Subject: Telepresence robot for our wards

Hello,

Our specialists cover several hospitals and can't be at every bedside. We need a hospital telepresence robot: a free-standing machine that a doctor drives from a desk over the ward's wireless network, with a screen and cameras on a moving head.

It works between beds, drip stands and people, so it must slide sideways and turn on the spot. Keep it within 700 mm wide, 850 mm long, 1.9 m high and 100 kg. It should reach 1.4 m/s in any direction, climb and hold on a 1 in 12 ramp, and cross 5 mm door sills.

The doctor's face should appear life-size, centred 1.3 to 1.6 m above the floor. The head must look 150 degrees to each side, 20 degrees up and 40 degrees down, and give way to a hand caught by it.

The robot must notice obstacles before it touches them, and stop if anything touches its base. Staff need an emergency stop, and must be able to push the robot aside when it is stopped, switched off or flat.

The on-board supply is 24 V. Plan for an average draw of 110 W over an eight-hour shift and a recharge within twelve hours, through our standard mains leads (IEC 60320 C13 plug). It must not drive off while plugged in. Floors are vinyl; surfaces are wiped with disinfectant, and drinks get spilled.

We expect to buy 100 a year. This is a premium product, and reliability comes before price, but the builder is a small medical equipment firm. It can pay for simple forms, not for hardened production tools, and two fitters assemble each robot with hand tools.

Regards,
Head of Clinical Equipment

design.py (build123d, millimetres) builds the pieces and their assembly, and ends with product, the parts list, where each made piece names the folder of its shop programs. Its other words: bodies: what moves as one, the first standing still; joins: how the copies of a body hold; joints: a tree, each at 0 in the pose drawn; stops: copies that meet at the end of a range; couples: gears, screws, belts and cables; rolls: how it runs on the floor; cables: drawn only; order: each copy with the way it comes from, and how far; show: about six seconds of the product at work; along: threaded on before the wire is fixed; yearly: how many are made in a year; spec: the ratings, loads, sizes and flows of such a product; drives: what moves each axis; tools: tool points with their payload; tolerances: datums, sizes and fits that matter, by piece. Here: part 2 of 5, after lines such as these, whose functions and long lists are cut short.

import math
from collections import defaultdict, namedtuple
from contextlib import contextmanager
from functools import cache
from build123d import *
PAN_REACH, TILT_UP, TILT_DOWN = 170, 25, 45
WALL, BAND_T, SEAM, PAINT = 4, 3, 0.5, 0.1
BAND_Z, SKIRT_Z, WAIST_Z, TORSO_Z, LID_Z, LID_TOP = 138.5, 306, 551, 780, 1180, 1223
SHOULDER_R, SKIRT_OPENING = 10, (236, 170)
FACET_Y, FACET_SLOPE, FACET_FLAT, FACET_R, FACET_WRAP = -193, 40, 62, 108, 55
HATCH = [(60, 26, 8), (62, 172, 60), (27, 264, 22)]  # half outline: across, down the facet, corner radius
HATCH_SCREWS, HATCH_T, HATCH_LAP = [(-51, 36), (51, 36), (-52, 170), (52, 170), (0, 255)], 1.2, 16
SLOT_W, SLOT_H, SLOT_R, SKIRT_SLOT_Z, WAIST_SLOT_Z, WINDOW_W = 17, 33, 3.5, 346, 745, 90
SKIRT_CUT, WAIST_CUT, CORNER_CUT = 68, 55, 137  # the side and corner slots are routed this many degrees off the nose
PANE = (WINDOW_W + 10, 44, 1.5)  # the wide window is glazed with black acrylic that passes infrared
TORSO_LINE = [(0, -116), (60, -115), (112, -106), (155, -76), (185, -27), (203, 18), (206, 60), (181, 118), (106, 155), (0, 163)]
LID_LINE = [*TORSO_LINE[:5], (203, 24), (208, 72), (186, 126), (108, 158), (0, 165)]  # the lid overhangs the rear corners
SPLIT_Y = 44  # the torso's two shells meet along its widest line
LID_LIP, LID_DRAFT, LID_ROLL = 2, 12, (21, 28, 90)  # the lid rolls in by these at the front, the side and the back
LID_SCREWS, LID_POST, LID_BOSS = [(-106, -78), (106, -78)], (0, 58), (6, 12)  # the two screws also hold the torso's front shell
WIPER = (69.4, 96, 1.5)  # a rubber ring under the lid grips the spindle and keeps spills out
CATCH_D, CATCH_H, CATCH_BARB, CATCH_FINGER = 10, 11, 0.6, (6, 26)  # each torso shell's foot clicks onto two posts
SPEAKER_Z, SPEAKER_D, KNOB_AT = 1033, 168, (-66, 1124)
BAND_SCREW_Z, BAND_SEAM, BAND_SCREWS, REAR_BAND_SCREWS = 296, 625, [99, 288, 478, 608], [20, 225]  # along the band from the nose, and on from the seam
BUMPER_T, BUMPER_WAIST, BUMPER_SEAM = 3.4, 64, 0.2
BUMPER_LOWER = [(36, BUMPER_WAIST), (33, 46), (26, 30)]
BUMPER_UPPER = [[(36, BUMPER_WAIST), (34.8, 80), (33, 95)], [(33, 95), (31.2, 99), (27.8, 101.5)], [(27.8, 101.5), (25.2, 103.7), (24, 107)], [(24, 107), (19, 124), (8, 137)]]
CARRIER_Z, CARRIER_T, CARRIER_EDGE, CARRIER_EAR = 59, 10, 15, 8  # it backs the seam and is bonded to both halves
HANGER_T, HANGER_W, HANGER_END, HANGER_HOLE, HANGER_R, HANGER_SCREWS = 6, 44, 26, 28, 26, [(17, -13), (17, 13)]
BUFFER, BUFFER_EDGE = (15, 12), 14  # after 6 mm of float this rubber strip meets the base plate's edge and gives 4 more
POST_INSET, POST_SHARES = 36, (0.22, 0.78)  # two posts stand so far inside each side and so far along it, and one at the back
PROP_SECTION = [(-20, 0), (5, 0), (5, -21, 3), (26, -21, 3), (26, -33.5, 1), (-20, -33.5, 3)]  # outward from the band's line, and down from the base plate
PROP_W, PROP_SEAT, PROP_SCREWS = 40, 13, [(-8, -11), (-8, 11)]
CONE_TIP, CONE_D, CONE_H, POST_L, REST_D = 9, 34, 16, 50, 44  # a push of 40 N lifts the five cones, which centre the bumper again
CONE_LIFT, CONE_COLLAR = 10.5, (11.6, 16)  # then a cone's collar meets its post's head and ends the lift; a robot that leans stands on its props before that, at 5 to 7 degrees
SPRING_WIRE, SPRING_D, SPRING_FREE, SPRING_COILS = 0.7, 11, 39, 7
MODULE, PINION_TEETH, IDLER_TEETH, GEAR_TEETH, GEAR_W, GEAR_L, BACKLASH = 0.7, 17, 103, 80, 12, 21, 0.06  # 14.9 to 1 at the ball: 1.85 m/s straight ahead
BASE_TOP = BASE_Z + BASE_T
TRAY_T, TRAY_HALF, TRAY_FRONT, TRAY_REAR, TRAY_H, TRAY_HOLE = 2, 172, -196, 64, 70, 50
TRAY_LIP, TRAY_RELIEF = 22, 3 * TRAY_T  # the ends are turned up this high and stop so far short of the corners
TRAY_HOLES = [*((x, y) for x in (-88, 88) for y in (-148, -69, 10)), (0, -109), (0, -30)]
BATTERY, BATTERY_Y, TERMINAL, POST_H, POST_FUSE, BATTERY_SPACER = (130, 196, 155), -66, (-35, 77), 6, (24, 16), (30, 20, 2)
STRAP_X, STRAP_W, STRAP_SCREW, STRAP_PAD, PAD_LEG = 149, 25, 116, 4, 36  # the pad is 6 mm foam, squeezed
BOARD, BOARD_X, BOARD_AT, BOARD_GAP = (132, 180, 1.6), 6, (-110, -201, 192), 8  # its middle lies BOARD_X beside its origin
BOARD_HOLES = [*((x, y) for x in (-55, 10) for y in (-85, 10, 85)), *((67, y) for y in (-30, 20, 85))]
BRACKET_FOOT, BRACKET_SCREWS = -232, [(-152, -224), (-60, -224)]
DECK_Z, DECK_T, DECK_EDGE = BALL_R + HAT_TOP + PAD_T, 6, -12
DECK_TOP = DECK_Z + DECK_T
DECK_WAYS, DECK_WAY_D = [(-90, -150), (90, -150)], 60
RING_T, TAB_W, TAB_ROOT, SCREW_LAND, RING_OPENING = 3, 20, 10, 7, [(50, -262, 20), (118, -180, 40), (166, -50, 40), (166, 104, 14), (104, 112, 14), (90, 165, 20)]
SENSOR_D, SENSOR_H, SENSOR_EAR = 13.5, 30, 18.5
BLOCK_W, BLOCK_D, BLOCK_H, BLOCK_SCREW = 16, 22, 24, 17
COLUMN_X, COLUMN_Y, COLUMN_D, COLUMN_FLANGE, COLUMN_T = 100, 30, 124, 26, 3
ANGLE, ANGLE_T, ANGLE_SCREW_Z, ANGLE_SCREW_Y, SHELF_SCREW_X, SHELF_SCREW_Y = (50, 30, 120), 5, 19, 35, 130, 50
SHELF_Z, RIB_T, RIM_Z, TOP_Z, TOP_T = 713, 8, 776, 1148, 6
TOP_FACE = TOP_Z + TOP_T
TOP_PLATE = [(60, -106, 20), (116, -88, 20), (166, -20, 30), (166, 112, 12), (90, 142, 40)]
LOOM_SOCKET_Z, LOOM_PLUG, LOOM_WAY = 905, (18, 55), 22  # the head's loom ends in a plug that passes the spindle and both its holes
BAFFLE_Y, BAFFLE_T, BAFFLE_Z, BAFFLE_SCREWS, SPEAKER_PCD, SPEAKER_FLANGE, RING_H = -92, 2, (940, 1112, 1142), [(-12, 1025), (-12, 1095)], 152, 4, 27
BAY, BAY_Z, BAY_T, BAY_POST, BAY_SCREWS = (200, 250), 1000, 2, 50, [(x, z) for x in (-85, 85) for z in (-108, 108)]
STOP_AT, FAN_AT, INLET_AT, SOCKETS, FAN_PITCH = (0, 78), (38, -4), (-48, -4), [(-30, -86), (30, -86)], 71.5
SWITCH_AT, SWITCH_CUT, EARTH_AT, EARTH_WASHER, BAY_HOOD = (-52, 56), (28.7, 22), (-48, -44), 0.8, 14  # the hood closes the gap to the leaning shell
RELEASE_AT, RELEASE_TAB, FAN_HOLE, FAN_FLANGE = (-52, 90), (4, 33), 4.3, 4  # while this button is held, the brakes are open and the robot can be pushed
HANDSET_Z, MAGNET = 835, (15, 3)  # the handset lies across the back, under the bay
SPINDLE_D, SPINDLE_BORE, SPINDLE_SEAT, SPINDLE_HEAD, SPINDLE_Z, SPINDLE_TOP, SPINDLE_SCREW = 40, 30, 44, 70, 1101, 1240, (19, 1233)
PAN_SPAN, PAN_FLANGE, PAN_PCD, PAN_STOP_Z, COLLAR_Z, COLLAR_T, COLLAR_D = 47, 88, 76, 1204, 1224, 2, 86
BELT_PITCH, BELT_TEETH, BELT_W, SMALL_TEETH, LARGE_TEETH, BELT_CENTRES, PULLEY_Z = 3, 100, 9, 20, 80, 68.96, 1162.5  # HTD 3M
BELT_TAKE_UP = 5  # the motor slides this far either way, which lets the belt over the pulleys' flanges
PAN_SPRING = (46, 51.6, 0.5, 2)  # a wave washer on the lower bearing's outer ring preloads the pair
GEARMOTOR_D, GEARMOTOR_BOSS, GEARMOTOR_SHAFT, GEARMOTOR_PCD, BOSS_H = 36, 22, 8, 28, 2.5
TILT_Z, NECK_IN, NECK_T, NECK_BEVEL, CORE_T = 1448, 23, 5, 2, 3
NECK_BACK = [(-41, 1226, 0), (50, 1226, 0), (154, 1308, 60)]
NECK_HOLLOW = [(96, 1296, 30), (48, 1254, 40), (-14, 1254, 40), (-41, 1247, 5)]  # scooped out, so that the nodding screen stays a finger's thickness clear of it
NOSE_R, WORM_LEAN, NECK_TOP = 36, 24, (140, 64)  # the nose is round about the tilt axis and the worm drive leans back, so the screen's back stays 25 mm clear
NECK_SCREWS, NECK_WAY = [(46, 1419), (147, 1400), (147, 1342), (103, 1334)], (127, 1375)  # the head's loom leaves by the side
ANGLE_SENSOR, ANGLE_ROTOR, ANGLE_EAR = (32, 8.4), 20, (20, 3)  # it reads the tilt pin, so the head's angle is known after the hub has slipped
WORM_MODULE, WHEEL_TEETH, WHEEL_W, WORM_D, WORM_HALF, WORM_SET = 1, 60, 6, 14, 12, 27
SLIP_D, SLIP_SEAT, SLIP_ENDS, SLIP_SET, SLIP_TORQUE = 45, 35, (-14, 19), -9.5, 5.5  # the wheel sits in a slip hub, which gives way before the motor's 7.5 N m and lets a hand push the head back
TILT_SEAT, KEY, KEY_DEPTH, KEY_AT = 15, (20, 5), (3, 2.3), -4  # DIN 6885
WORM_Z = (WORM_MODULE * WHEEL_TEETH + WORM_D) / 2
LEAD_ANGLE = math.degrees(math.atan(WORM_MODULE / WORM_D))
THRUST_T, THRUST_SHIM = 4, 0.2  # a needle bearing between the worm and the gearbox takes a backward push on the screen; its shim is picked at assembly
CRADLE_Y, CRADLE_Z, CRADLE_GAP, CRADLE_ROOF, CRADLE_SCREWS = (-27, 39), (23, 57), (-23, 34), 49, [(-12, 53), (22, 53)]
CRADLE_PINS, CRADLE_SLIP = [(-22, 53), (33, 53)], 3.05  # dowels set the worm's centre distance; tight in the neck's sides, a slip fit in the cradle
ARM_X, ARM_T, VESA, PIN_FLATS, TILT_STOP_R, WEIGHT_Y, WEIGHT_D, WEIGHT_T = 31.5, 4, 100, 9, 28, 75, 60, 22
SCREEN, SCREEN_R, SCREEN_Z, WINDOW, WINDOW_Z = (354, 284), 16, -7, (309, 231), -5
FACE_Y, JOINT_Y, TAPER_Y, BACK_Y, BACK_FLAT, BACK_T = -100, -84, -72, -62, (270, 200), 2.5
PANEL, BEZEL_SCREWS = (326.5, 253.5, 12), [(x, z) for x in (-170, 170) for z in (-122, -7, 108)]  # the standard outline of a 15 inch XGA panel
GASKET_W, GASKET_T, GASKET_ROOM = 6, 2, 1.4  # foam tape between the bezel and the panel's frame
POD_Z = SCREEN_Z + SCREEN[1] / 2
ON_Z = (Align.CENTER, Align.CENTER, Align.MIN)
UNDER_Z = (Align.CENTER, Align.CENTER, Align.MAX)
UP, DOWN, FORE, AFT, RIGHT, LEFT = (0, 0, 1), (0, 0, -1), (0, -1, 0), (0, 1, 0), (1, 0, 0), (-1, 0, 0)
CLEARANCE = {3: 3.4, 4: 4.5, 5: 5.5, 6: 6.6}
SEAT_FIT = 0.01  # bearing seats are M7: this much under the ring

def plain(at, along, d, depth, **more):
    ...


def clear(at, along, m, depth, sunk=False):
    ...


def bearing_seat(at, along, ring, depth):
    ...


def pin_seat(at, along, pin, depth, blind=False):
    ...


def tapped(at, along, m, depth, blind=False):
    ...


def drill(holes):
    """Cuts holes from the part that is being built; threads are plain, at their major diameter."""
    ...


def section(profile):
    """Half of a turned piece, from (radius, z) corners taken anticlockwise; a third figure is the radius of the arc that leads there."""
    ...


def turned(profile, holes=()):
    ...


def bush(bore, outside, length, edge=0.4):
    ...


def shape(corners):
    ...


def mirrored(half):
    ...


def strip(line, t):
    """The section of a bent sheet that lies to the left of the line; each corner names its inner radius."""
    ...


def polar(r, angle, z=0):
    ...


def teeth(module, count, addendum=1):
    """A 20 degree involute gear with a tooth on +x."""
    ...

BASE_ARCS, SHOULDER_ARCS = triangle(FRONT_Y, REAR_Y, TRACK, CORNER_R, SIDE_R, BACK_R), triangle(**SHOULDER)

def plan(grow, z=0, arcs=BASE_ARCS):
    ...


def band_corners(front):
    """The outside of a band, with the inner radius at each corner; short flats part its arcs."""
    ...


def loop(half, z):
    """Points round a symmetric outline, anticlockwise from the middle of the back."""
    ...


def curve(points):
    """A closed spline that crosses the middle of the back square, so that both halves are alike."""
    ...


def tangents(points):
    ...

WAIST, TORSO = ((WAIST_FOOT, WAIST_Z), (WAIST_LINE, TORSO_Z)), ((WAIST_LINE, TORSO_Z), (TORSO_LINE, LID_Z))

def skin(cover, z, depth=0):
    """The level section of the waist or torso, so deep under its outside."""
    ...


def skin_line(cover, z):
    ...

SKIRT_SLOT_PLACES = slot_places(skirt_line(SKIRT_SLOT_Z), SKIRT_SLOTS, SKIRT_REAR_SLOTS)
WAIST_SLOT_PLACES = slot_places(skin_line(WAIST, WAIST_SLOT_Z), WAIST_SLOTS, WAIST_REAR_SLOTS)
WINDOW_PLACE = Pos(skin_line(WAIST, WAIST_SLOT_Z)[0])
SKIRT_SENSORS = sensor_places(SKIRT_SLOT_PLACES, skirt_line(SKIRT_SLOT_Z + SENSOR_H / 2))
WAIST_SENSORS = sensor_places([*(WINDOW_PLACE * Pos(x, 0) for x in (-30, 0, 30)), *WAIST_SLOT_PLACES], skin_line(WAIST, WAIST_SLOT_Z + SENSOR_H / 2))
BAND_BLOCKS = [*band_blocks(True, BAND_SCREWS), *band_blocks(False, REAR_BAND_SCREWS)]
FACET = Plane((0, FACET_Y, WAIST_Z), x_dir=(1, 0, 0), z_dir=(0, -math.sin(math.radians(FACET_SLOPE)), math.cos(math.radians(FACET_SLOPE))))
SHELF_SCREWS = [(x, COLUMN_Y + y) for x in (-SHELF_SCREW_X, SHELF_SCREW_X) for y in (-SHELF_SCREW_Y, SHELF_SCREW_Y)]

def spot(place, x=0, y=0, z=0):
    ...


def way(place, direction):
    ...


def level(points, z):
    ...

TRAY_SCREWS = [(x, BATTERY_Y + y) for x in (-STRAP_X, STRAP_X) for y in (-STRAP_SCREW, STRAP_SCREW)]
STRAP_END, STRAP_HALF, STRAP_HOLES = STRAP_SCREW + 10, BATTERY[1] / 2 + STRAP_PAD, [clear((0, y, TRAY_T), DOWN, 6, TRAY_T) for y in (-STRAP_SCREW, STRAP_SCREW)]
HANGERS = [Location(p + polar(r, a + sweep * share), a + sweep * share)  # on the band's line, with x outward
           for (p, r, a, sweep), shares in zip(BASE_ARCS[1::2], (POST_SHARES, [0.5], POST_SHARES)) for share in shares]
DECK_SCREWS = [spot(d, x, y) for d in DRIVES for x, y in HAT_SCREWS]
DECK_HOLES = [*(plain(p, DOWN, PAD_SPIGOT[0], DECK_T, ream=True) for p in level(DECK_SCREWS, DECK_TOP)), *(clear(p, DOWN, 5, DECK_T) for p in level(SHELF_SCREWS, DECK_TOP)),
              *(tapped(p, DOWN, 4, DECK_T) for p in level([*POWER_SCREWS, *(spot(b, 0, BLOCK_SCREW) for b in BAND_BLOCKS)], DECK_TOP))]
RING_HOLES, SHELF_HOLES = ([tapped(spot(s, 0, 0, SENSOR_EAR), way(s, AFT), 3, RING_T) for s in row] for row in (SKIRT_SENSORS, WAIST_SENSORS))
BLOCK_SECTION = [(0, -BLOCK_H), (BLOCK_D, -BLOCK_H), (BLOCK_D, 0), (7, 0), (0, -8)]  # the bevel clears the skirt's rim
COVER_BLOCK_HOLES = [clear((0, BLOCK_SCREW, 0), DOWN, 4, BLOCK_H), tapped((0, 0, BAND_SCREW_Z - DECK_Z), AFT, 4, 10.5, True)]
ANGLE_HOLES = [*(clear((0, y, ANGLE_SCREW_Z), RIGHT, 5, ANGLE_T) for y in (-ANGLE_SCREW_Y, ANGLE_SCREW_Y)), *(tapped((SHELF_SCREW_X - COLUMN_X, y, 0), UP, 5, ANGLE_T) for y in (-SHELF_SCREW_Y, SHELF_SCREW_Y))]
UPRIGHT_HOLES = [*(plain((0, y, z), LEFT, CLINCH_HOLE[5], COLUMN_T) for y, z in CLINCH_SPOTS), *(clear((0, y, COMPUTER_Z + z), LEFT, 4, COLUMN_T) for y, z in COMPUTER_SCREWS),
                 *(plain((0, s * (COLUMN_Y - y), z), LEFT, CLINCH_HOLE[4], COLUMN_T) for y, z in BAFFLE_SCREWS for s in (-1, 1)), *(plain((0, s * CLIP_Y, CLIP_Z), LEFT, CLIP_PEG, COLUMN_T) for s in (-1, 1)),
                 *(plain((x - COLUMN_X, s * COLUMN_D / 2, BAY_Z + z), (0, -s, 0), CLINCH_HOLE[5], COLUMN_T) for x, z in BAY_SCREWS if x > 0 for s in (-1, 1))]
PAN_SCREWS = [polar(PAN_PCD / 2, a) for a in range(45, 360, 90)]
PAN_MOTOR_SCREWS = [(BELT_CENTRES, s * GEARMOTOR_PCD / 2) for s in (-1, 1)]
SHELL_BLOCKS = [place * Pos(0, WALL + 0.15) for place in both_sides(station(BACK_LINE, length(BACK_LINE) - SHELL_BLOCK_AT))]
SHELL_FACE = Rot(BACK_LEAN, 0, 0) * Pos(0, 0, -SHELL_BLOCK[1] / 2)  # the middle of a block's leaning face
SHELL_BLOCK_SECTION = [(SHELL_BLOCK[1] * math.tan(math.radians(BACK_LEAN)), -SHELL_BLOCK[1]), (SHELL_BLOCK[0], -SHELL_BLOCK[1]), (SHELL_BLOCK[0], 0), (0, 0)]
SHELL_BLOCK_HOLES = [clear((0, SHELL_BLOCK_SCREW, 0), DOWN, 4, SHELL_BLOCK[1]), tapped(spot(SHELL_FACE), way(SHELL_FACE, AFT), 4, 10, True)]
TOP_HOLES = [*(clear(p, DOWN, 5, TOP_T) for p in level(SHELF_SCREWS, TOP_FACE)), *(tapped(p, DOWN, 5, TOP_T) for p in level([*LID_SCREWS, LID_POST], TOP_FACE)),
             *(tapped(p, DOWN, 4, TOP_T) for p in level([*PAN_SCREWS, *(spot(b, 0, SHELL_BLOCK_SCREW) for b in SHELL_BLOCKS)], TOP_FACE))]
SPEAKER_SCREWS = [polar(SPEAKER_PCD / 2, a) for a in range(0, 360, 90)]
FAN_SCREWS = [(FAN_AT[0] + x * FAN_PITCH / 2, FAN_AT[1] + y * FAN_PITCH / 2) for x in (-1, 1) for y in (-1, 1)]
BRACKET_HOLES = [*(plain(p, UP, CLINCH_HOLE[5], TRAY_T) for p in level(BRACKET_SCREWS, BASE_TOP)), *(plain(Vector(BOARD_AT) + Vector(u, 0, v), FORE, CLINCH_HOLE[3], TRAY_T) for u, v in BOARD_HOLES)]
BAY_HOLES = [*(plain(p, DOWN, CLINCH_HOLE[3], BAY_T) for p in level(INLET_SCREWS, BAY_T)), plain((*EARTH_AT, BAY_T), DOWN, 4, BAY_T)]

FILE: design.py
def make_belly_tray():
    side = TRAY_HALF + TRAY_T
    with BuildPart() as tray:
        extrude(Plane.XZ.offset(TRAY_RELIEF - TRAY_REAR) * strip(mirrored([(-side, TRAY_H), (-side, 0, TRAY_T)]), TRAY_T), TRAY_REAR - TRAY_FRONT - 2 * TRAY_RELIEF)
        extrude(Plane.YZ * strip([(TRAY_FRONT, TRAY_LIP), (TRAY_FRONT, 0, TRAY_T), (TRAY_REAR, 0, TRAY_T), (TRAY_REAR, TRAY_LIP)], TRAY_T), side - TRAY_RELIEF, both=True)
        with Locations(*TRAY_HOLES):
            Hole(TRAY_HOLE / 2, 2 * TRAY_T)
        with Locations(*TRAY_SCREWS):
            Hole(CLEARANCE[6] / 2, 2 * TRAY_T)
    return tray.part


def make_battery_strap():
    with BuildPart() as strap:
        extrude(Plane.YZ * strip(mirrored([(-STRAP_END, 0), (-STRAP_HALF, 0, TRAY_T), (-STRAP_HALF, BATTERY[0] + STRAP_PAD, TRAY_T)]), TRAY_T), STRAP_W / 2, both=True)
        drill(STRAP_HOLES)
    return strap.part


def make_battery_spacer():  # a box section between the two
    (w, h, wall), long = BATTERY_SPACER, BATTERY[1]
    with BuildPart() as spacer:
        Box(w, long, h)
        Box(w - 2 * wall, long, h - 2 * wall, mode=Mode.SUBTRACT)
    return spacer.part


def make_board_bracket():
    x, y, z = BOARD_AT
    with BuildPart() as bracket:
        extrude(Plane.YZ.offset(x + BOARD_X) * strip([(BRACKET_FOOT, BASE_TOP), (y, BASE_TOP, TRAY_T), (y, z + BOARD[1] / 2 + 4)], TRAY_T), BOARD[0] / 2 + 4, both=True)
        drill(BRACKET_HOLES)
    return bracket.part


def make_motion_board():
    with BuildPart() as board:
        with Locations((BOARD_X, 0)):
            Box(*BOARD, align=ON_Z)
        with Locations(*BOARD_HOLES):
            Hole(1.6)
    return board.part


def make_deck():
    with BuildPart() as deck:
        with BuildSketch(Plane.XY.offset(DECK_Z)):
            add(plan(DECK_EDGE))
            with Locations(*DECK_WAYS):
                Circle(DECK_WAY_D / 2, mode=Mode.SUBTRACT)
        extrude(amount=DECK_T)
        drill(DECK_HOLES)
    return deck.part


def sensor_tray(sensors, z, opening, screws, holes):
    """A flat ring with a tab bent up behind each range sensor."""
    rise = sensors[0].position.Z - z + SENSOR_EAR + 6
    rim = [spot(s, x, TAB_ROOT) for s in sensors for x in (-TAB_W / 2, TAB_W / 2)]
    tab = Solid.extrude(Plane.YZ.offset(-TAB_W / 2) * strip([(0, rise), (0, 0, RING_T), (TAB_ROOT + 1, 0)], RING_T), (TAB_W, 0, 0))
    with BuildPart() as tray:
        with BuildSketch(Plane.XY.offset(z)):
            add(shape([(p.X, p.Y) for p in sorted(rim, key=lambda p: math.atan2(p.Y, p.X))]))
            add(shape(mirrored(opening)), mode=Mode.SUBTRACT)
            with Locations(*level(screws, 0)):
                Circle(SCREW_LAND)
                Circle(CLEARANCE[5] / 2, mode=Mode.SUBTRACT)
        extrude(amount=RING_T)
        add([s * Pos(0, 0, z - s.position.Z) * tab for s in sensors])
        drill(holes)
    return tray.part


def make_sensor_ring():
    return sensor_tray(SKIRT_SENSORS, DECK_TOP, RING_OPENING, DECK_SCREWS, RING_HOLES)


def column_way(gap):
    return [(COLUMN_X + gap, COLUMN_Y - COLUMN_D / 2 - gap, 3), (COLUMN_X + gap, COLUMN_Y + COLUMN_D / 2 + gap, 3)]


def make_waist_shelf():
    return sensor_tray(WAIST_SENSORS, SHELF_Z, column_way(2), SHELF_SCREWS, SHELF_HOLES)


def make_cover_block():
    with BuildPart() as block:
        extrude(Plane.YZ * shape(BLOCK_SECTION), BLOCK_W / 2, both=True)
        drill(COVER_BLOCK_HOLES)
    return block.part


def make_shell_block():
    with BuildPart() as block:
        extrude(Plane.YZ * shape(SHELL_BLOCK_SECTION), BLOCK_W / 2, both=True)
        drill(SHELL_BLOCK_HOLES)
    return block.part


def make_upright():
    half = COLUMN_D / 2
    with BuildPart() as upright:
        extrude(Pos(0, 0, DECK_TOP) * strip([(-COLUMN_FLANGE, -half), (0, -half, 4), (0, half, 4), (-COLUMN_FLANGE, half)], COLUMN_T), TOP_Z - DECK_TOP)
        drill([*UPRIGHT_HOLES, plain((0, 0, LOOM_SOCKET_Z), LEFT, 16.2, COLUMN_T)])
    return upright.part


def make_shelf_angle():
    with BuildPart() as angle:
        Box(ANGLE[0], ANGLE[2], ANGLE_T, align=(Align.MIN, Align.CENTER, Align.MIN))
        Box(ANGLE_T, ANGLE[2], ANGLE[1], align=(Align.MIN, Align.CENTER, Align.MIN))
        drill(ANGLE_HOLES)
    return angle.part


def screw_slots():
    return [Pos(p) * SlotCenterToCenter(2 * BELT_TAKE_UP, CLEARANCE[3]) for p in PAN_MOTOR_SCREWS]


def make_top_plate():
    slots = screw_slots()
    with BuildPart() as plate:
        with BuildSketch(Plane.XY.offset(TOP_Z)):
            add(shape(mirrored(TOP_PLATE)))
            Circle(30.1, mode=Mode.SUBTRACT)  # the pan housing's pilot
            with Locations((BELT_CENTRES, 0)):
                SlotCenterToCenter(2 * BELT_TAKE_UP, GEARMOTOR_BOSS + 0.2, mode=Mode.SUBTRACT)
            add(slots, mode=Mode.SUBTRACT)
        extrude(amount=TOP_T)
        drill(TOP_HOLES)
    return plate.part


def make_speaker_baffle():
    side, end = COLUMN_X + BAFFLE_T, BAFFLE_SCREWS[0][0] + 10
    with BuildPart() as baffle:
        extrude(Pos(0, 0, BAFFLE_Z[0]) * strip(mirrored([(-side, end), (-side, BAFFLE_Y, BAFFLE_T)]), BAFFLE_T), BAFFLE_Z[2] - BAFFLE_Z[0])
        with Locations((-side, BAFFLE_Y, BAFFLE_Z[1]), (side, BAFFLE_Y, BAFFLE_Z[1])):  # the wings stop under the top angles
            Box(24, 2 * side, side, align=ON_Z, mode=Mode.SUBTRACT)
        drill([plain((0, BAFFLE_Y, SPEAKER_Z), AFT, 128, BAFFLE_T), plain((KNOB_AT[0], BAFFLE_Y, KNOB_AT[1]), AFT, 7.3, BAFFLE_T),
               *(clear((p.X, BAFFLE_Y, SPEAKER_Z + p.Y), AFT, 4, BAFFLE_T) for p in SPEAKER_SCREWS), *(clear((-side, y, z), RIGHT, 4, 2 * side) for y, z in BAFFLE_SCREWS)])
    return baffle.part


GRILLE_D, GRILLE_T = 142, 1.2  # the hatch's sheet, which is stiff enough to be tumbled
SPEAKER_RING_PROFILE = [(68, 0), (SPEAKER_D / 2, 0), (SPEAKER_D / 2, RING_H - 5), (SPEAKER_D / 2 - 5, RING_H, 5), (GRILLE_D / 2 + 0.1, RING_H), (GRILLE_D / 2 + 0.1, RING_H - 2), (68, RING_H - 2)]
SPEAKER_RING_HOLES = [tapped(p, UP, 4, 12, True) for p in SPEAKER_SCREWS]


def make_speaker_ring():
    return turned(SPEAKER_RING_PROFILE, SPEAKER_RING_HOLES)


def make_speaker_grille():
    rows = [(0, 1), (6, 6), *((r, r) for r in (18, 24, 30, 36)), *((r, r) for r in (48, 54, 60))]  # radius, holes
    with BuildPart() as grille:
        extrude(Face(Wire.make_circle(GRILLE_D / 2), [Wire.make_circle(2, Plane(polar(r, 360 * k / n))) for r, n in rows for k in range(n)]), GRILLE_T)
    return grille.part


def make_bay_panel():
    side, top = BAY[0] / 2, BAY[1] / 2
    with BuildPart() as panel:
        extrude(Plane.YZ * strip([(top - 8, 0), (top, 0, BAY_T), (top, BAY_HOOD)], BAY_T), side, both=True)
        with BuildSketch():
            add(shape(mirrored([(side, -top, 6), (side, top - 8)])))
            with Locations(SWITCH_AT):
                Rectangle(*SWITCH_CUT, mode=Mode.SUBTRACT)  # 31 x 25 rocker switch
            with Locations(*BAY_SCREWS):
                Circle(CLEARANCE[5] / 2, mode=Mode.SUBTRACT)
            with Locations(*FAN_SCREWS):
                Circle(CLEARANCE[4] / 2, mode=Mode.SUBTRACT)
            with Locations(STOP_AT):
                Circle(11.15, mode=Mode.SUBTRACT)  # IEC 60947-5-1, 22.3 mm
            with Locations(INLET_AT):
                RectangleRounded(27.5, 32, 1, mode=Mode.SUBTRACT)  # IEC 60320 C14 with fuse
            with Locations(*SOCKETS, RELEASE_AT):
                Circle(8.1, mode=Mode.SUBTRACT)
            with Locations(FAN_AT), GridLocations(0, 8, 1, 8):
                SlotOverall(58, 4.5, mode=Mode.SUBTRACT)
            with Locations((0, SOCKETS[0][1] - 24)), GridLocations(9, 0, 15, 1):  # air inlet
                SlotOverall(16, 4.5, rotation=90, mode=Mode.SUBTRACT)
        extrude(amount=BAY_T)
        drill(BAY_HOLES)
    return panel.part


# ======== Bumper
HANGER_Z = CARRIER_Z + CARRIER_T
REST_H = HANGER_Z - BASE_TOP
REST_PROFILE = [(4.1, 0), (REST_D / 2, 0), (REST_D / 2, REST_H - 0.5), (REST_D / 2 - 0.5, REST_H), (9, REST_H), (9, REST_H - 5), (4.1, REST_H - 5)]  # the recess clears the cone's tip
CONE_Z = HANGER_Z + HANGER_T - (HANGER_HOLE - CONE_TIP) / 2
SPRING_FITTED = BASE_TOP + POST_L - CONE_Z - CONE_H
CONE_TOP = CONE_H + SPRING_FITTED - CONE_LIFT
CONE_PROFILE = [(4.1, 0), (CONE_TIP / 2, 0), (CONE_D / 2, (CONE_D - CONE_TIP) / 2), (CONE_D / 2, CONE_H), (CONE_COLLAR[1] / 2, CONE_H), (CONE_COLLAR[1] / 2, CONE_TOP),
                (CONE_COLLAR[0] / 2, CONE_TOP), (CONE_COLLAR[0] / 2, CONE_H), (4.1, CONE_H)]
HANGER_BOLTS = [spot(hanger, *p) for hanger in HANGERS for p in HANGER_SCREWS]
HANGER_HOLES, CARRIER_HOLES = [tapped(p, UP, 5, HANGER_T) for p in level(HANGER_SCREWS, 0)], [clear(p, UP, 5, CARRIER_T, True) for p in level(HANGER_BOLTS, CARRIER_Z)]


def bumper_wall(arcs, depth):
    """The arcs of the bumper's section, so deep under its outside and run on a little past both ends."""
    edges = [Edge.make_three_point_arc(*a) for a in arcs]
    points = [e.position_at(f) + Vector(-(t := e.tangent_at(f)).Y, t.X) * math.copysign(depth, t.Y) for e in edges for f in (0.1, 0.5, 0.9)]
    ends = [e.position_at(f) + e.tangent_at(f) * run + Vector(-(t := e.tangent_at(f)).Y, t.X) * math.copysign(depth, t.Y) for e, f, run in ((edges[0], 0, -8), (edges[-1], 1, 6))]
    return [ends[0], *points, ends[1]]


@cache
def bumper_body(arcs, depth):
    """All that lies inside that face of the bumper: its section is swept round the base's six arcs."""
    line, inner = bumper_wall(arcs, depth), -20
    rim = [Edge.make_spline(line), *Wire.make_polygon([line[-1], (inner, line[-1].Y), (inner, line[0].Y), line[0]], close=False).edges()]
    with BuildPart() as body:
        for p, r, a, sweep in BASE_ARCS:
            revolve(Plane(p + polar(r, a), x_dir=polar(1, a), z_dir=polar(1, a - 90)) * Face(Wire(rim)), Axis(p, UP), sweep)
        extrude(plan(inner, line[0].Y), line[-1].Y - line[0].Y)
    return body.part


UPPER_ARCS, LOWER_ARCS = tuple(map(tuple, BUMPER_UPPER)), (tuple(BUMPER_LOWER),)


def bumper_half(arcs):
    low, high = sorted((arcs[0][0][1] + math.copysign(BUMPER_SEAM / 2, arcs[-1][-1][1] - BUMPER_WAIST), arcs[-1][-1][1]))
    outer, inner = bumper_wall(arcs, 0), bumper_wall(arcs, BUMPER_T)
    wall = Face(Wire([Edge.make_spline(outer), Edge.make_line(outer[-1], inner[-1]), Edge.make_spline(inner[::-1]), Edge.make_line(inner[0], outer[0])]))
    wall = (wall & shape([(-50, low), (50, low), (50, high), (-50, high)])).face()
    with BuildPart() as half:
        for p, r, a, sweep in BASE_ARCS:
            revolve(Plane(p + polar(r, a), x_dir=polar(1, a), z_dir=polar(1, a - 90)) * wall, Axis(p, UP), sweep)
    return half.part


def make_bumper_upper():
    return bumper_half(UPPER_ARCS)


def make_bumper_lower():
    return bumper_half(LOWER_ARCS)


def bumper_inside(arcs, z):
    line = Edge.make_spline(bumper_wall(arcs, BUMPER_T))
    return min(line.positions([k / 400 for k in range(400)]), key=lambda p: abs(p.Y - z)).X


def make_bumper_carrier():
    edge = min(bumper_inside(LOWER_ARCS, CARRIER_Z), bumper_inside(UPPER_ARCS, CARRIER_Z + CARRIER_T)) - 0.04
    with BuildPart() as carrier:
        with BuildSketch(Plane.XY.offset(CARRIER_Z)):
            add(plan(edge))
            add(plan(CARRIER_EDGE), mode=Mode.SUBTRACT)
            with Locations(*HANGERS), Locations((CARRIER_EAR, 0)):  # an ear under each arm
                RectangleRounded(HANGER_END - CARRIER_EAR, HANGER_W, 3, align=(Align.MIN, Align.CENTER))
        extrude(amount=CARRIER_T)
        drill(CARRIER_HOLES)
    return carrier.part


def make_bumper_arm():
    with BuildPart() as arm:
        with BuildSketch():
            with Locations((HANGER_END, 0)):
                RectangleRounded(HANGER_END + POST_INSET, HANGER_W, 3, align=(Align.MAX, Align.CENTER))
            with Locations((-POST_INSET, 0)):
                Circle(HANGER_R)
                Circle(HANGER_HOLE / 2, mode=Mode.SUBTRACT)
        extrude(amount=HANGER_T)
        drill(HANGER_HOLES)
    return arm.part


def make_bumper_buffer():
    with BuildPart() as buffer:
        with BuildSketch(Plane.XY.offset(CARRIER_Z)):
            add(plan(BUFFER_EDGE + BUFFER[0]))
            add(plan(BUFFER_EDGE), mode=Mode.SUBTRACT)
            with Locations(*HANGER_BOLTS):  # notched for the arms' screws
                Circle(6, mode=Mode.SUBTRACT)
        extrude(amount=-BUFFER[1])
    return buffer.part


def make_bumper_rest():
    return turned(REST_PROFILE)


def make_floor_prop():
    with BuildPart() as prop:
        extrude(Plane.XZ * shape(PROP_SECTION), PROP_W / 2, both=True)
        drill([clear(p, DOWN, 5, PROP_SEAT) for p in level(PROP_SCREWS, 0)])
        with Locations(*level(PROP_SCREWS, -PROP_SEAT)):  # the screws' heads lie in here
            Cylinder(5.5, 40, align=UNDER_Z, mode=Mode.SUBTRACT)
    return prop.part


def make_centring_cone():
    return turned(CONE_PROFILE)


def make_bumper_spring():
    with BuildPart() as spring:
        Cylinder(SPRING_D / 2, SPRING_FITTED, align=ON_Z)
        Hole(SPRING_D / 2 - SPRING_WIRE)
    return spring.part


# ======== Covers
Window = namedtuple("Window", "centre facing w h r")  # routed straight inward, from so many degrees off the nose


def slot_windows(places, side):
    out = []
    for p in places:
        turn = p.orientation.Z
        facing = 0 if abs(turn) < 25 else 180 if abs(turn) > 165 else math.copysign(side if abs(turn) < 100 else CORNER_CUT, turn)
        out.append(Window(p.position, facing, SLOT_W * math.cos(math.radians(turn - facing)), SLOT_H, SLOT_R))
    return out


SKIRT_WINDOWS = slot_windows(SKIRT_SLOT_PLACES, SKIRT_CUT)
WAIST_WINDOWS = [Window(WINDOW_PLACE.position, 0, WINDOW_W, SLOT_H, SLOT_R), *slot_windows(WAIST_SLOT_PLACES, WAIST_CUT)]
TORSO_WINDOWS = [Window(Vector(x, TORSO_LINE[0][1], z), 0, d, d, d / 2) for x, z, d in ((0, SPEAKER_Z, SPEAKER_D + 2), (*KNOB_AT, 32))]
BAY_WINDOWS = [Window(Vector(0, TORSO_LINE[-1][1] - 16, BAY_Z), 180, BAY[0] + 4, BAY[1] + 4, 4)]
SKIRT_HOLES = [*(plain(spot(FACET.location, x, -s), tuple(-FACET.z_dir), 2.3, WALL + 0.5) for x, s in HATCH_SCREWS), *(clear(p, DOWN, 5, WALL + 0.5) for p in level(SHELF_SCREWS, WAIST_Z))]
LID_HOLES = [clear(p, DOWN, 5, WALL + 0.5, True) for p in level([*LID_SCREWS, LID_POST], LID_TOP)]  # all sunk: the neck sweeps over the post's screw
SHELL_SCREWS = [block * SHELL_FACE * Pos(0, -WALL - 0.15 - PAINT) for block in SHELL_BLOCKS]
REAR_SHELL_HOLES = [plain(spot(s, 0, -0.5), way(s, AFT), CLEARANCE[4] + 0.5, WALL + 1.5) for s in SHELL_SCREWS]
LID_OPENING = SPINDLE_HEAD + 4


def window_outline(w):
    with BuildSketch(Plane(w.centre, x_dir=polar(1, w.facing), z_dir=polar(1, w.facing - 90))) as outline:
        Circle(w.r) if w.w == 2 * w.r else RectangleRounded(w.w, w.h, w.r)
    return outline.sketch


def rout(windows):
    for w in windows:
        extrude(window_outline(w), 24, both=True, mode=Mode.SUBTRACT)


def column_opening():
    (w, d), r = SKIRT_OPENING, 12
    return shape(mirrored([(w / 2, COLUMN_Y - d / 2, r), (w / 2, COLUMN_Y + d / 2, r)]))


def hatch_outline():
    return shape(mirrored([(x, -s, r) for x, s, r in HATCH]))


def hatch_opening():
    """The way in under the hatch, as seen from above."""
    slope = math.cos(math.radians(FACET_SLOPE))
    (x0, s0, _), (x1, s1, _), (x2, s2, _) = HATCH
    return shape(mirrored([(x, FACET_Y - s * slope, 8) for x, s in ((x0 - HATCH_LAP, s0 + HATCH_LAP), (x1 - HATCH_LAP - 3, s1), (x2 - HATCH_LAP / 2, s2 - HATCH_LAP - 10))]))


@cache
def skirt_body(depth, below=0):
    """The skirt as a solid, so deep under its outside and run on below its rim."""
    inward, down, slope = 0.95 * depth, depth / 3, math.radians(FACET_SLOPE)  # so the leaning wall is evenly thick
    with BuildPart() as body:
        rim = [plan(below / 4 - inward, SKIRT_Z - below)] if below else []
        loft([*rim, plan(-inward, SKIRT_Z - down), plan(-inward, WAIST_Z - down, SHOULDER_ARCS)], ruled=True)
        if depth:
            split(bisect_by=Plane.XY.offset(WAIST_Z - depth), keep=Keep.BOTTOM)
        r, y = FACET_R - 0.75 * depth, FACET_Y + depth / math.sin(slope) + 10 / math.tan(slope)
        knee = FACET_FLAT + r * math.tan(math.radians(FACET_WRAP / 2))
        wing = polar(400, FACET_WRAP) + Vector(knee, y)
        prow = Pos(0, 0, WAIST_Z + 10) * shape(mirrored([(knee, y, r), (wing.X, wing.Y), (wing.X, 900)]))
        extrude(prow, 320 / math.sin(slope), dir=-FACET.y_dir, mode=Mode.INTERSECT)  # the nose facet
        crease = body.edges().filter_by_position(Axis.Z, SKIRT_SLOT_Z, WAIST_Z - 2 * WALL).filter_by(lambda e: e.geom_type != GeomType.LINE and e.bounding_box().min.Z > SKIRT_SLOT_Z)
        fillet(crease, SHOULDER_R - depth)
        fillet(body.faces().filter_by(Plane.XY).sort_by(Axis.Z)[-1].edges(), SHOULDER_R - depth)
    return body.part


def make_skirt():
    with BuildPart() as skirt:
        add(skirt_body(0))
        add(skirt_body(WALL), mode=Mode.SUBTRACT)
        extrude(Pos(0, 0, WAIST_Z) * column_opening(), -2 * WALL, mode=Mode.SUBTRACT)
        extrude(Pos(0, 0, SKIRT_SLOT_Z) * hatch_opening(), WAIST_Z - SKIRT_SLOT_Z, mode=Mode.SUBTRACT)
        rout(SKIRT_WINDOWS)
        drill(SKIRT_HOLES)
    return skirt.part


def make_nose_hatch():
    with BuildPart() as hatch:
        extrude(hatch_outline(), HATCH_T)
        with Locations(*((x, -s) for x, s in HATCH_SCREWS)):
            Hole(CLEARANCE[3] / 2)
    return hatch.part


def cover_body(cover, depth=0, past=0):
    return Solid.make_loft([skin(cover, z, depth).outer_wire() for z in (cover[0][1] + SEAM - past, cover[1][1] + past)], ruled=True)


def make_waist():
    with BuildPart() as waist:
        add(cover_body(WAIST))
        add(cover_body(WAIST, WALL, 1), mode=Mode.SUBTRACT)
        rout(WAIST_WINDOWS)
    return waist.part

def torso_shell(side, windows, holes=()):
    with BuildPart() as shell:
        add(cover_body(TORSO))
        add(cover_body(TORSO, WALL, 1), mode=Mode.SUBTRACT)
        split(bisect_by=Plane((0, SPLIT_Y + side * SEAM / 2, 0), z_dir=(0, side, 0)))
        rout(windows)
        if holes:
            drill(holes)
    return shell.part


def make_torso_front():
    return torso_shell(-1, TORSO_WINDOWS)


def make_torso_rear():
    return torso_shell(1, BAY_WINDOWS, REAR_SHELL_HOLES)


def lid_row(angle):
    here, rim, front, back = polar(1, angle), polar(1, LID_DRAFT), -LID_LINE[0][1], LID_LINE[-1][1]
    ahead, aside, behind = ((1 - here.X / rim.X) * r - LID_LIP for r in LID_ROLL)
    wide, z = max(x for x, _ in LID_LINE), LID_Z + SEAM + (LID_TOP - LID_Z - SEAM) * (here.Y - rim.Y) / (1 - rim.Y)
    return loop([(x * (1 - aside / wide), y * (1 - (ahead / front if y < 0 else behind / back))) for x, y in LID_LINE], z)


@cache
def lid_body(depth):
    """The lid as a solid, so deep under its outside; the inner one runs on below the rim."""
    wires, first = [], 3 if depth else LID_DRAFT
    for k in range(10):
        row, before, after = (lid_row(first + (90 - first) * k / 9 + more) for more in (0, -1, 1))
        points = [p + (b - a).cross(t).normalized() * depth for p, a, b, t in zip(row, before, after, tangents(row))]
        wires.append(Wire([curve(points if k else level(points, row[0].Z))]))
    return Solid.make_loft(wires)


def make_lid():
    with BuildPart() as lid:
        add(lid_body(0))
        add(lid_body(WALL), mode=Mode.SUBTRACT)
        with Locations((0, 0, LID_TOP)):
            Cylinder(LID_OPENING / 2, 4 * WALL, mode=Mode.SUBTRACT)
        drill(LID_HOLES)
    return lid.part


GLUE = 0.08  # bond line
LID_BOSS_H = LID_TOP - WALL - GLUE - TOP_FACE - RIB_T
CATCH_PROFILE = [(CLEARANCE[5] / 2, 0), (CATCH_D / 2, 0), (CATCH_D / 2, RIB_T + 0.3), (CATCH_D / 2 + 3, RIB_T + 1.3), (CATCH_D / 2 + 3, CATCH_H), (CLEARANCE[5] / 2, CATCH_H)]


def make_lid_boss():
    return make_ring(*LID_BOSS, LID_BOSS_H)


def make_spindle_wiper():
    return make_ring(*WIPER)


def make_catch_post():
    return turned(CATCH_PROFILE)


def pane_place():
    """The pane leans with the waist, and is bonded to its inside."""
    low, high = (skin(WAIST, WAIST_SLOT_Z + s * PANE[1] / 2, WALL + GLUE).edge().intersect(Plane.YZ.offset(PANE[0] / 2)).vertices().sort_by(Axis.Y)[0] for s in (-1, 1))
    return Plane((0, (low.Y + high.Y) / 2, WAIST_SLOT_Z), x_dir=RIGHT, z_dir=(0, high.Z - low.Z, low.Y - high.Y)).location


def make_waist_window():
    with BuildPart() as pane:
        with BuildSketch():
            RectangleRounded(*PANE[:2], SLOT_R)
        extrude(amount=PANE[2])
    return pane.part


def rib_holes(screws, z):
    return [clear(p, UP, 5, RIB_T) for p in level(screws, z)]


def rib(z, inside, side, screws=()):
    """A flat rib that is bonded into the torso, with its inner edge and its screw holes."""
    with BuildPart() as piece:
        with BuildSketch(Plane.XY.offset(z)):
            add(Pos(0, 0, -z) * skin(TORSO, z, WALL + GLUE))
            add(shape(mirrored(inside)), mode=Mode.SUBTRACT)
            with Locations((0, SPLIT_Y + side * SEAM)):
                Rectangle(600, 400, align=(Align.CENTER, Align.MIN if side > 0 else Align.MAX), mode=Mode.INTERSECT)
        extrude(amount=RIB_T)
        if screws:
            drill(rib_holes(screws, z))
    return piece.part


def make_upper_front_rib():
    return rib(TOP_FACE, [(88, -88, 10), (96, -64, 10), (146, -30, 20), (146, 200)], -1, LID_SCREWS)


def make_upper_rear_rib():
    return rib(TOP_FACE, [(146, 0), (146, 92, 10), (110, 122, 30)], 1)


def catch(side, inner_y, r):
    """A lower rib's inner edge, from its corner to the split. A slot slides onto the post, and the barb of a springy finger clicks in behind it."""
    half, (wide, long) = CATCH_D / 2 + 0.2, CATCH_FINGER
    slot = [(-half - wide, 10, 1), (-half - 1, 10), (CATCH_BARB - CATCH_D / 2, 2.8), (-half, 1), (-half, -long, 1.4), (3 - half, -long, 1.4), (3 - half, -half), (half, -half, 3), (half, 12), (half + 6, 30), (half + 6, 90)]
    return [(SHELF_SCREW_X - half - wide, inner_y, r), *((SHELF_SCREW_X + x, COLUMN_Y + side * (SHELF_SCREW_Y - run), *more) for x, run, *more in slot)]


def make_lower_front_rib():
    return rib(RIM_Z + RIB_T, catch(-1, -74, 24), -1)


def make_lower_rear_rib():
    return rib(RIM_Z + RIB_T, catch(1, 108, 4), 1)


def make_waist_rim():  # bonded into the waist's top; it stands proud as a spigot for the torso
    with BuildPart() as rim:
        with BuildSketch(Plane.XY.offset(RIM_Z)):
            add(Pos(0, 0, -TORSO_Z) * skin(WAIST, TORSO_Z, WALL + GLUE))
            add(shape(mirrored([(COLUMN_X + 12, -74, 30), (COLUMN_X + 12, 104, 8)])), mode=Mode.SUBTRACT)
        extrude(amount=RIB_T)
        drill(rib_holes(SHELF_SCREWS, RIM_Z))
    return rim.part


def band_piece(front):
    with BuildPart() as piece:
        extrude(Pos(0, 0, BAND_Z) * strip(band_corners(front), BAND_T), SKIRT_Z - 2 * SEAM - BAND_Z)
        drill(band_holes(front))
    return piece.part


def band_holes(front):
    blocks = BAND_BLOCKS[:2 * len(BAND_SCREWS)] if front else BAND_BLOCKS[2 * len(BAND_SCREWS):]
    return [plain(spot(b, 0, -BAND_T - 1, BAND_SCREW_Z - DECK_Z), way(b, AFT), CLEARANCE[4] + 0.5, BAND_T + 2) for b in blocks]


def make_front_band():
    return band_piece(True)


def make_rear_band():
    return band_piece(False)


HANDSET_PLACE = Pos(0, skin_line(TORSO, HANDSET_Z)[-1].Y + 8, HANDSET_Z) * Rot(0, 0, 180) * Rot(0, 90, 0)


def make_handset_cradle():
    with BuildPart() as cradle:
        with Locations(HANDSET_PLACE):
            with Locations((0, -8)):
                Box(46, 26, 70, align=(Align.CENTER, Align.MIN, Align.CENTER))
            Box(36.4, 26, 80, align=(Align.CENTER, Align.MAX, Align.CENTER), mode=Mode.SUBTRACT)
            Cylinder(MAGNET[0] / 2 + 0.05, 2 * MAGNET[1], rotation=(90, 0, 0), mode=Mode.SUBTRACT)
        add(cover_body(TORSO, -GLUE), mode=Mode.SUBTRACT)
    return cradle.part


# ======== Pan
PAN_FOOT, PAN_SEAT, PAN_SLIDE = TOP_FACE - PAN_SPAN, (52 - SEAT_FIT) / 2, 52.02 / 2  # the lower ring slides in its seat
PAN_SHOULDER = PAN_FOOT + 7 + PAN_SPRING[3]
PAN_HOUSING_PROFILE = [(26.5, PAN_FOOT), (30.5, PAN_FOOT), (31, PAN_FOOT + 0.5), (31, TOP_Z - 6), (PAN_FLANGE / 2, TOP_Z - 6), (PAN_FLANGE / 2, TOP_Z), (30, TOP_Z), (30, TOP_FACE - 0.5), (29.5, TOP_FACE),
                       (26.5, TOP_FACE), (PAN_SEAT, TOP_FACE - 0.5), (PAN_SEAT, TOP_FACE - 7), (24.5, TOP_FACE - 7), (24.5, PAN_SHOULDER), (PAN_SLIDE, PAN_SHOULDER), (PAN_SLIDE, PAN_FOOT + 0.5)]
PAN_HOUSING_HOLES = [clear(p, UP, 4, 6) for p in level(PAN_SCREWS, TOP_Z - 6)]
CIRCLIP_GROOVE, CIRCLIP_SLOT, CIRCLIP_T = 37.5, 1.85, 1.75  # DIN 471, 40 mm
CIRCLIP_Z = PAN_FOOT - CIRCLIP_T
HEAD_Z = PAN_STOP_Z - 12
SPINDLE_PROFILE = [(SPINDLE_BORE / 2, SPINDLE_Z + 1), (SPINDLE_BORE / 2 + 1, SPINDLE_Z), (SPINDLE_D / 2 - 1, SPINDLE_Z), (SPINDLE_D / 2, SPINDLE_Z + 1), (SPINDLE_D / 2, CIRCLIP_Z), (CIRCLIP_GROOVE / 2, CIRCLIP_Z),
                   (CIRCLIP_GROOVE / 2, CIRCLIP_Z + CIRCLIP_SLOT), (SPINDLE_D / 2, CIRCLIP_Z + CIRCLIP_SLOT), (SPINDLE_D / 2, TOP_FACE), (SPINDLE_SEAT / 2, TOP_FACE), (SPINDLE_SEAT / 2, HEAD_Z), (SPINDLE_HEAD / 2, HEAD_Z),
                   (SPINDLE_HEAD / 2, SPINDLE_TOP - 0.5), (SPINDLE_HEAD / 2 - 0.5, SPINDLE_TOP), (SPINDLE_BORE / 2 + 1, SPINDLE_TOP), (SPINDLE_BORE / 2, SPINDLE_TOP - 1)]
SPINDLE_HOLES = [*(tapped((s * NECK_IN, y, SPINDLE_SCREW[1]), (-s, 0, 0), 5, 9, True) for s in (-1, 1) for y in (-SPINDLE_SCREW[0], SPINDLE_SCREW[0])),
                 pin_seat((0, -SPINDLE_HEAD / 2, PAN_STOP_Z), AFT, 6, 16, True)]


def make_pan_housing():
    return turned(PAN_HOUSING_PROFILE, PAN_HOUSING_HOLES)


def make_pan_spindle():
    with BuildPart() as spindle:
        revolve(section(SPINDLE_PROFILE), Axis.Z)
        with Locations((0, 0, COLLAR_Z)), PolarLocations(NECK_IN, 2):  # the neck's sides are screwed to these flats
            Box(SPINDLE_HEAD, SPINDLE_HEAD, SPINDLE_HEAD, align=(Align.MIN, Align.CENTER, Align.MIN), mode=Mode.SUBTRACT)
        drill(SPINDLE_HOLES)
    return spindle.part


def make_dust_collar():
    with BuildSketch() as hole:
        Circle(SPINDLE_HEAD / 2 + 0.2)
        Rectangle(2 * NECK_IN + 0.4, COLLAR_D, mode=Mode.INTERSECT)
    with BuildPart() as collar:
        Cylinder(COLLAR_D / 2, COLLAR_T, align=ON_Z)
        extrude(hole.sketch, COLLAR_T, mode=Mode.SUBTRACT)
    return collar.part


# ======== Neck and tilt
def leaning(y, z):
    """Where a point of the worm drive lies on the neck's sides."""
    p = polar(y, -WORM_LEAN) + polar(z, 90 - WORM_LEAN)
    return p.X, TILT_Z + p.Y


NECK = [*NECK_BACK, (*leaning(*NECK_TOP), 14), (*leaning(-NOSE_R, NECK_TOP[1]), 14), (*leaning(-NOSE_R, -NOSE_R * math.tan(math.radians(45 + WORM_LEAN / 2))), NOSE_R),
        (NECK_HOLLOW[0][0], TILT_Z - NOSE_R, 24), *NECK_HOLLOW]
NECK_BOLTS, NECK_PINS = ([leaning(*p) for p in points] for points in (CRADLE_SCREWS, CRADLE_PINS))
TILT_STOP = polar(TILT_STOP_R, (TILT_DOWN - TILT_UP) / 2)
NECK_SIDES = {-1: "Neck sensor side", 1: "Neck side"}
ANGLE_SCREWS = [(s * ANGLE_EAR[0], 0) for s in (-1, 1)]
CRADLE_HOLES = [plain((0, CRADLE_Y[1], WORM_Z), FORE, 22, CRADLE_Y[1] - CRADLE_GAP[1], ream=True), bearing_seat((0, CRADLE_GAP[0], WORM_Z), FORE, 19, CRADLE_GAP[0] - CRADLE_Y[0]),
                *(clear((x, CRADLE_Y[1], WORM_Z), FORE, 3, CRADLE_Y[1] - CRADLE_GAP[1]) for x in (-GEARMOTOR_PCD / 2, GEARMOTOR_PCD / 2)),
                *(plain((x, CRADLE_Y[0], WORM_Z), AFT, 6, CRADLE_GAP[0] - CRADLE_Y[0]) for x in (-GEARMOTOR_PCD / 2, GEARMOTOR_PCD / 2)),  # the driver reaches the motor's screws through these
                *(tapped((s * NECK_IN, y, z), (-s, 0, 0), 4, 8.5, True) for s in (-1, 1) for y, z in CRADLE_SCREWS),
                *(plain((s * NECK_IN, y, z), (-s, 0, 0), CRADLE_SLIP, 9, ream=True, blind=True) for s in (-1, 1) for y, z in CRADLE_PINS)]
WORM_TIP, WORM_ROOT, WORM_LEAD = WORM_D / 2 + WORM_MODULE, WORM_D / 2 - 1.25 * WORM_MODULE, math.pi * WORM_MODULE
WORM_SHOULDER, WORM_END = CRADLE_GAP[0] + 1.5, CRADLE_Y[1] - BOSS_H - THRUST_T - THRUST_SHIM
WORM_CLIP, WORM_NECK = WORM_SHOULDER - 6, 5.5
WORM_CREST = WORM_HALF - (WORM_TIP - WORM_NECK)  # both ends are chamfered at 45 degrees to below the root, so the thread runs out without a feather edge
WORM_THREAD = [(WORM_NECK, -WORM_HALF), (WORM_TIP, -WORM_CREST), (WORM_TIP, WORM_CREST), (WORM_NECK, WORM_HALF)]
WORM_PROFILE = [(0, WORM_CLIP - 3), (2.6, WORM_CLIP - 3), (3, WORM_CLIP - 2.6), (3, WORM_CLIP - 0.8), (2.5, WORM_CLIP - 0.8), (2.5, WORM_CLIP), (3, WORM_CLIP), (3, WORM_SHOULDER), (4.5, WORM_SHOULDER),
                (4.5, -WORM_HALF), *WORM_THREAD, (WORM_NECK, WORM_HALF + 6), (WORM_TIP, WORM_HALF + 6), (WORM_TIP, WORM_END), (0, WORM_END)]
WORM_HOLES = [plain((0, 0, WORM_END), DOWN, 8, 14.5, ream=True, blind=True), tapped((WORM_TIP, 0, WORM_SET), LEFT, 4, 6)]
PIN_END = ARM_X + ARM_T - 0.3
TILT_PIN_PROFILE = [(0, -PIN_END), (5.5, -PIN_END), (6, 0.5 - PIN_END), (6, 1.5 - NECK_IN), (7, 1.5 - NECK_IN), (TILT_SEAT / 2 - 0.01, 2 - NECK_IN), (TILT_SEAT / 2 - 0.01, NECK_IN - 2), (7, NECK_IN - 1.5), (6, NECK_IN - 1.5), (6, PIN_END - 0.5), (5.5, PIN_END), (0, PIN_END)]
TILT_PIN_HOLES = [tapped((0, 0, s * PIN_END), (0, 0, -s), 5, 11, True) for s in (-1, 1)]
KEY_PLANE = Plane((TILT_SEAT / 2 - KEY_DEPTH[0], 0, KEY_AT), x_dir=UP, z_dir=RIGHT)  # the keyway's floor
ARM_HOLES = [*(clear((VESA / 2, BACK_Y, z), AFT, 4, ARM_T) for z in (-VESA / 2, VESA / 2)), clear((ARM_X + ARM_T, WEIGHT_Y, 0), LEFT, 5, ARM_T)]  # VESA 100
WEIGHT_PROFILE, WEIGHT_HOLES = bush(0, WEIGHT_D, WEIGHT_T, 1), [tapped((0, 0, 0), UP, 5, 10, True)]


def neck_holes(hand):
    at = lambda y, z: (hand * y, z, NECK_T)
    own = [] if hand > 0 else [tapped(at(y, TILT_Z + z), DOWN, 3, NECK_T) for y, z in ANGLE_SCREWS]
    return [bearing_seat(at(0, TILT_Z), DOWN, 24, NECK_T), pin_seat(at(TILT_STOP.X, TILT_Z + TILT_STOP.Y), DOWN, 5, NECK_T), *(plain(at(*p), DOWN, 4, NECK_T) for p in NECK_SCREWS),
            *(clear(at(*p), DOWN, 4, NECK_T) for p in NECK_BOLTS), *(pin_seat(at(*p), DOWN, 3, NECK_T) for p in NECK_PINS),
            *(clear(at(y, SPINDLE_SCREW[1]), DOWN, 5, NECK_T) for y in (-SPINDLE_SCREW[0], SPINDLE_SCREW[0])), *own]


def neck_outline(hand):
    return shape([(hand * y, z, r) for y, z, r in NECK])


def neck_plate(hand):
    """A side with its bevelled outside up."""
    with BuildPart() as side:
        extrude(neck_outline(hand), NECK_T)
        chamfer(side.edges().group_by(Axis.Z)[-1], NECK_BEVEL)
        if hand < 0:
            with Locations((-NECK_WAY[0], NECK_WAY[1])):
                Hole(LOOM_WAY / 2)
        drill(neck_holes(hand))
    return side.part


def make_neck_side():
    return neck_plate(1)


def make_neck_sensor_side():
    return neck_plate(-1)


def make_neck_core():  # printed nylon
    with BuildPart() as core:
        with BuildSketch():
            add(shape(NECK))
            add(Face(shape(NECK).outer_wire().offset_2d(-CORE_T)), mode=Mode.SUBTRACT)
            with Locations((0, NECK[0][1])):
                Rectangle(SPINDLE_HEAD + 3, 4 * CORE_T, mode=Mode.SUBTRACT)  # open to the spindle
            with Locations(*NECK_SCREWS):
                Circle(8)
            add(shape(NECK), mode=Mode.INTERSECT)
            with Locations(*NECK_SCREWS):
                Circle(1.4, mode=Mode.SUBTRACT)
        extrude(amount=NECK_IN, both=True)
    return core.part


def make_worm_cradle():
    with BuildPart() as cradle:
        with Locations((0, CRADLE_Y[0], CRADLE_Z[0])):
            Box(2 * NECK_IN, CRADLE_Y[1] - CRADLE_Y[0], CRADLE_Z[1] - CRADLE_Z[0], align=(Align.CENTER, Align.MIN, Align.MIN))
        with Locations((0, CRADLE_GAP[0], CRADLE_ROOF)):
            Box(2 * NECK_IN, CRADLE_GAP[1] - CRADLE_GAP[0], CRADLE_ROOF, align=(Align.CENTER, Align.MIN, Align.MAX), mode=Mode.SUBTRACT)
        drill(CRADLE_HOLES)
    return cradle.part


def worm_gap(r):
    """Half the width of the worm's groove at that radius."""
    return WORM_LEAD / 4 + BACKLASH / 2 + (r - WORM_D / 2) * math.tan(math.radians(20))


def make_worm():  # one start, right hand
    over = WORM_TIP + 0.2
    groove = section([(WORM_ROOT, -worm_gap(WORM_ROOT)), (over, -worm_gap(over)), (over, worm_gap(over)), (WORM_ROOT, worm_gap(WORM_ROOT))])
    turn = Solid.sweep(groove, Edge.make_helix(WORM_LEAD, WORM_LEAD, WORM_D / 2), is_frenet=True)
    with BuildPart() as thread:
        Cylinder(WORM_TIP, 2 * WORM_HALF, rotation=(0, 0, 45))
        for k in range(-5, 5):
            add(Pos(0, 0, k * WORM_LEAD) * turn, mode=Mode.SUBTRACT)
        revolve(section([(0, -WORM_HALF), *WORM_THREAD, (0, WORM_HALF)]), Axis.Z, mode=Mode.INTERSECT)
    with BuildPart() as worm:
        revolve(section([(WORM_NECK if abs(z) == WORM_CREST else r, z) for r, z in WORM_PROFILE]), Axis.Z)
        drill(WORM_HOLES)
        add(thread.part)
    return worm.part


def make_worm_wheel():  # its throat wraps the worm; the flanks are drawn as helical
    pitch, half = WORM_MODULE * WHEEL_TEETH / 2, WHEEL_W / 2
    rim, throat, twist = pitch + 1.5 * WORM_MODULE, WORM_D / 2 - WORM_MODULE, math.degrees(half * math.tan(math.radians(LEAD_ANGLE)) / pitch)
    lip = math.sqrt(throat**2 - (WORM_Z - rim) ** 2)
    with BuildPart() as wheel:
        loft([Pos(0, 0, s * half) * Rot(0, 0, s * twist) * teeth(WORM_MODULE, WHEEL_TEETH, 1.6) for s in (-1, 1)], ruled=True)
        revolve(section([(SLIP_SEAT / 2 + 0.03, -half), (rim, -half), (rim, -lip), (rim, lip, -throat), (rim, half), (SLIP_SEAT / 2 + 0.03, half)]), Axis.Z, mode=Mode.INTERSECT)
    return wheel.part


def make_tilt_pin():
    with BuildPart() as pin:
        revolve(section(TILT_PIN_PROFILE), Axis.Z)
        with GridLocations(PIN_FLATS + 10, 0, 2, 1), Locations((0, 0, -ARM_X - 5), (0, 0, ARM_X + 5)):  # flats drive the arms
            Box(10, 20, 10, mode=Mode.SUBTRACT)
        with BuildSketch(KEY_PLANE):
            SlotOverall(*KEY)
        extrude(amount=KEY[1], mode=Mode.SUBTRACT)
        drill(TILT_PIN_HOLES)
    return pin.part


def make_screen_arm():
    half, root, stop = VESA / 2 + 10, BACK_Y + 14, (TILT_DOWN + TILT_UP) / 2 - 0.3
    slot = [*([polar(TILT_STOP_R + 2.7 * s, a) for a in (-stop, 0, stop)] for s in (-1, 1)),
            *([polar(TILT_STOP_R, s * stop) + polar(2.7, s * (stop + a)) for a in (0, 90, 180)] for s in (-1, 1))]  # its ends are the tilt stops
    with BuildPart() as arm:
        extrude(strip([(ARM_X, root), (ARM_X, BACK_Y, 5), (VESA / 2 + 12, BACK_Y)], ARM_T), half, both=True)
        with BuildSketch(Plane.YZ.offset(ARM_X)):
            add(shape([(root, -half), (WEIGHT_Y + 20, -16, 12), (WEIGHT_Y + 20, 16, 12), (root, half)]))
            add(Face(Wire([Edge.make_three_point_arc(*arc) for arc in slot])), mode=Mode.SUBTRACT)
        extrude(amount=ARM_T)
        with BuildSketch(Plane.YZ.offset(ARM_X)):
            Circle(6.1)
            Rectangle(20, PIN_FLATS + 0.1, mode=Mode.INTERSECT)
        extrude(amount=ARM_T, mode=Mode.SUBTRACT)
        drill(ARM_HOLES)
    return arm.part


def make_counterweight():
    return turned(WEIGHT_PROFILE, WEIGHT_HOLES)


# ======== Head; its housings are printed nylon
def across(y):
    return Plane.XZ.offset(-y)


def frame(y, size, r, z=SCREEN_Z):
    w, h = size
    return across(y) * shape(mirrored([(w / 2, z - h / 2, r), (w / 2, z + h / 2, r)]))


PANEL_ROOM = (PANEL[0] + 1.5, PANEL[1] + 1.5)
PANEL_Y = JOINT_Y - PANEL[2] - GASKET_ROOM
BEZEL_SEAT, POD_SEAT, SHELF_W, SHELF_D = JOINT_Y + 5, POD_Z - 4, 90, 52
VESA_SCREWS = [(x, z) for x in (-VESA / 2, VESA / 2) for z in (-VESA / 2, VESA / 2)]
LOOM_X = -118  # the loom enters the back here, level with the tilt axis


def make_screen_bezel():
    with BuildPart() as bezel:
        extrude(frame(JOINT_Y, SCREEN, SCREEN_R), JOINT_Y - FACE_Y)
        fillet(bezel.edges().group_by(Axis.Y)[0], 5)
        extrude(frame(JOINT_Y, PANEL_ROOM, 1, WINDOW_Z), JOINT_Y - PANEL_Y, mode=Mode.SUBTRACT)
        loft([frame(PANEL_Y, WINDOW, 1, WINDOW_Z), frame(FACE_Y, [v + 6 for v in WINDOW], 4, WINDOW_Z)], ruled=True, mode=Mode.SUBTRACT)
        drill([plain((x, JOINT_Y, z), FORE, 2.3, 10) for x, z in BEZEL_SCREWS])
    return bezel.part
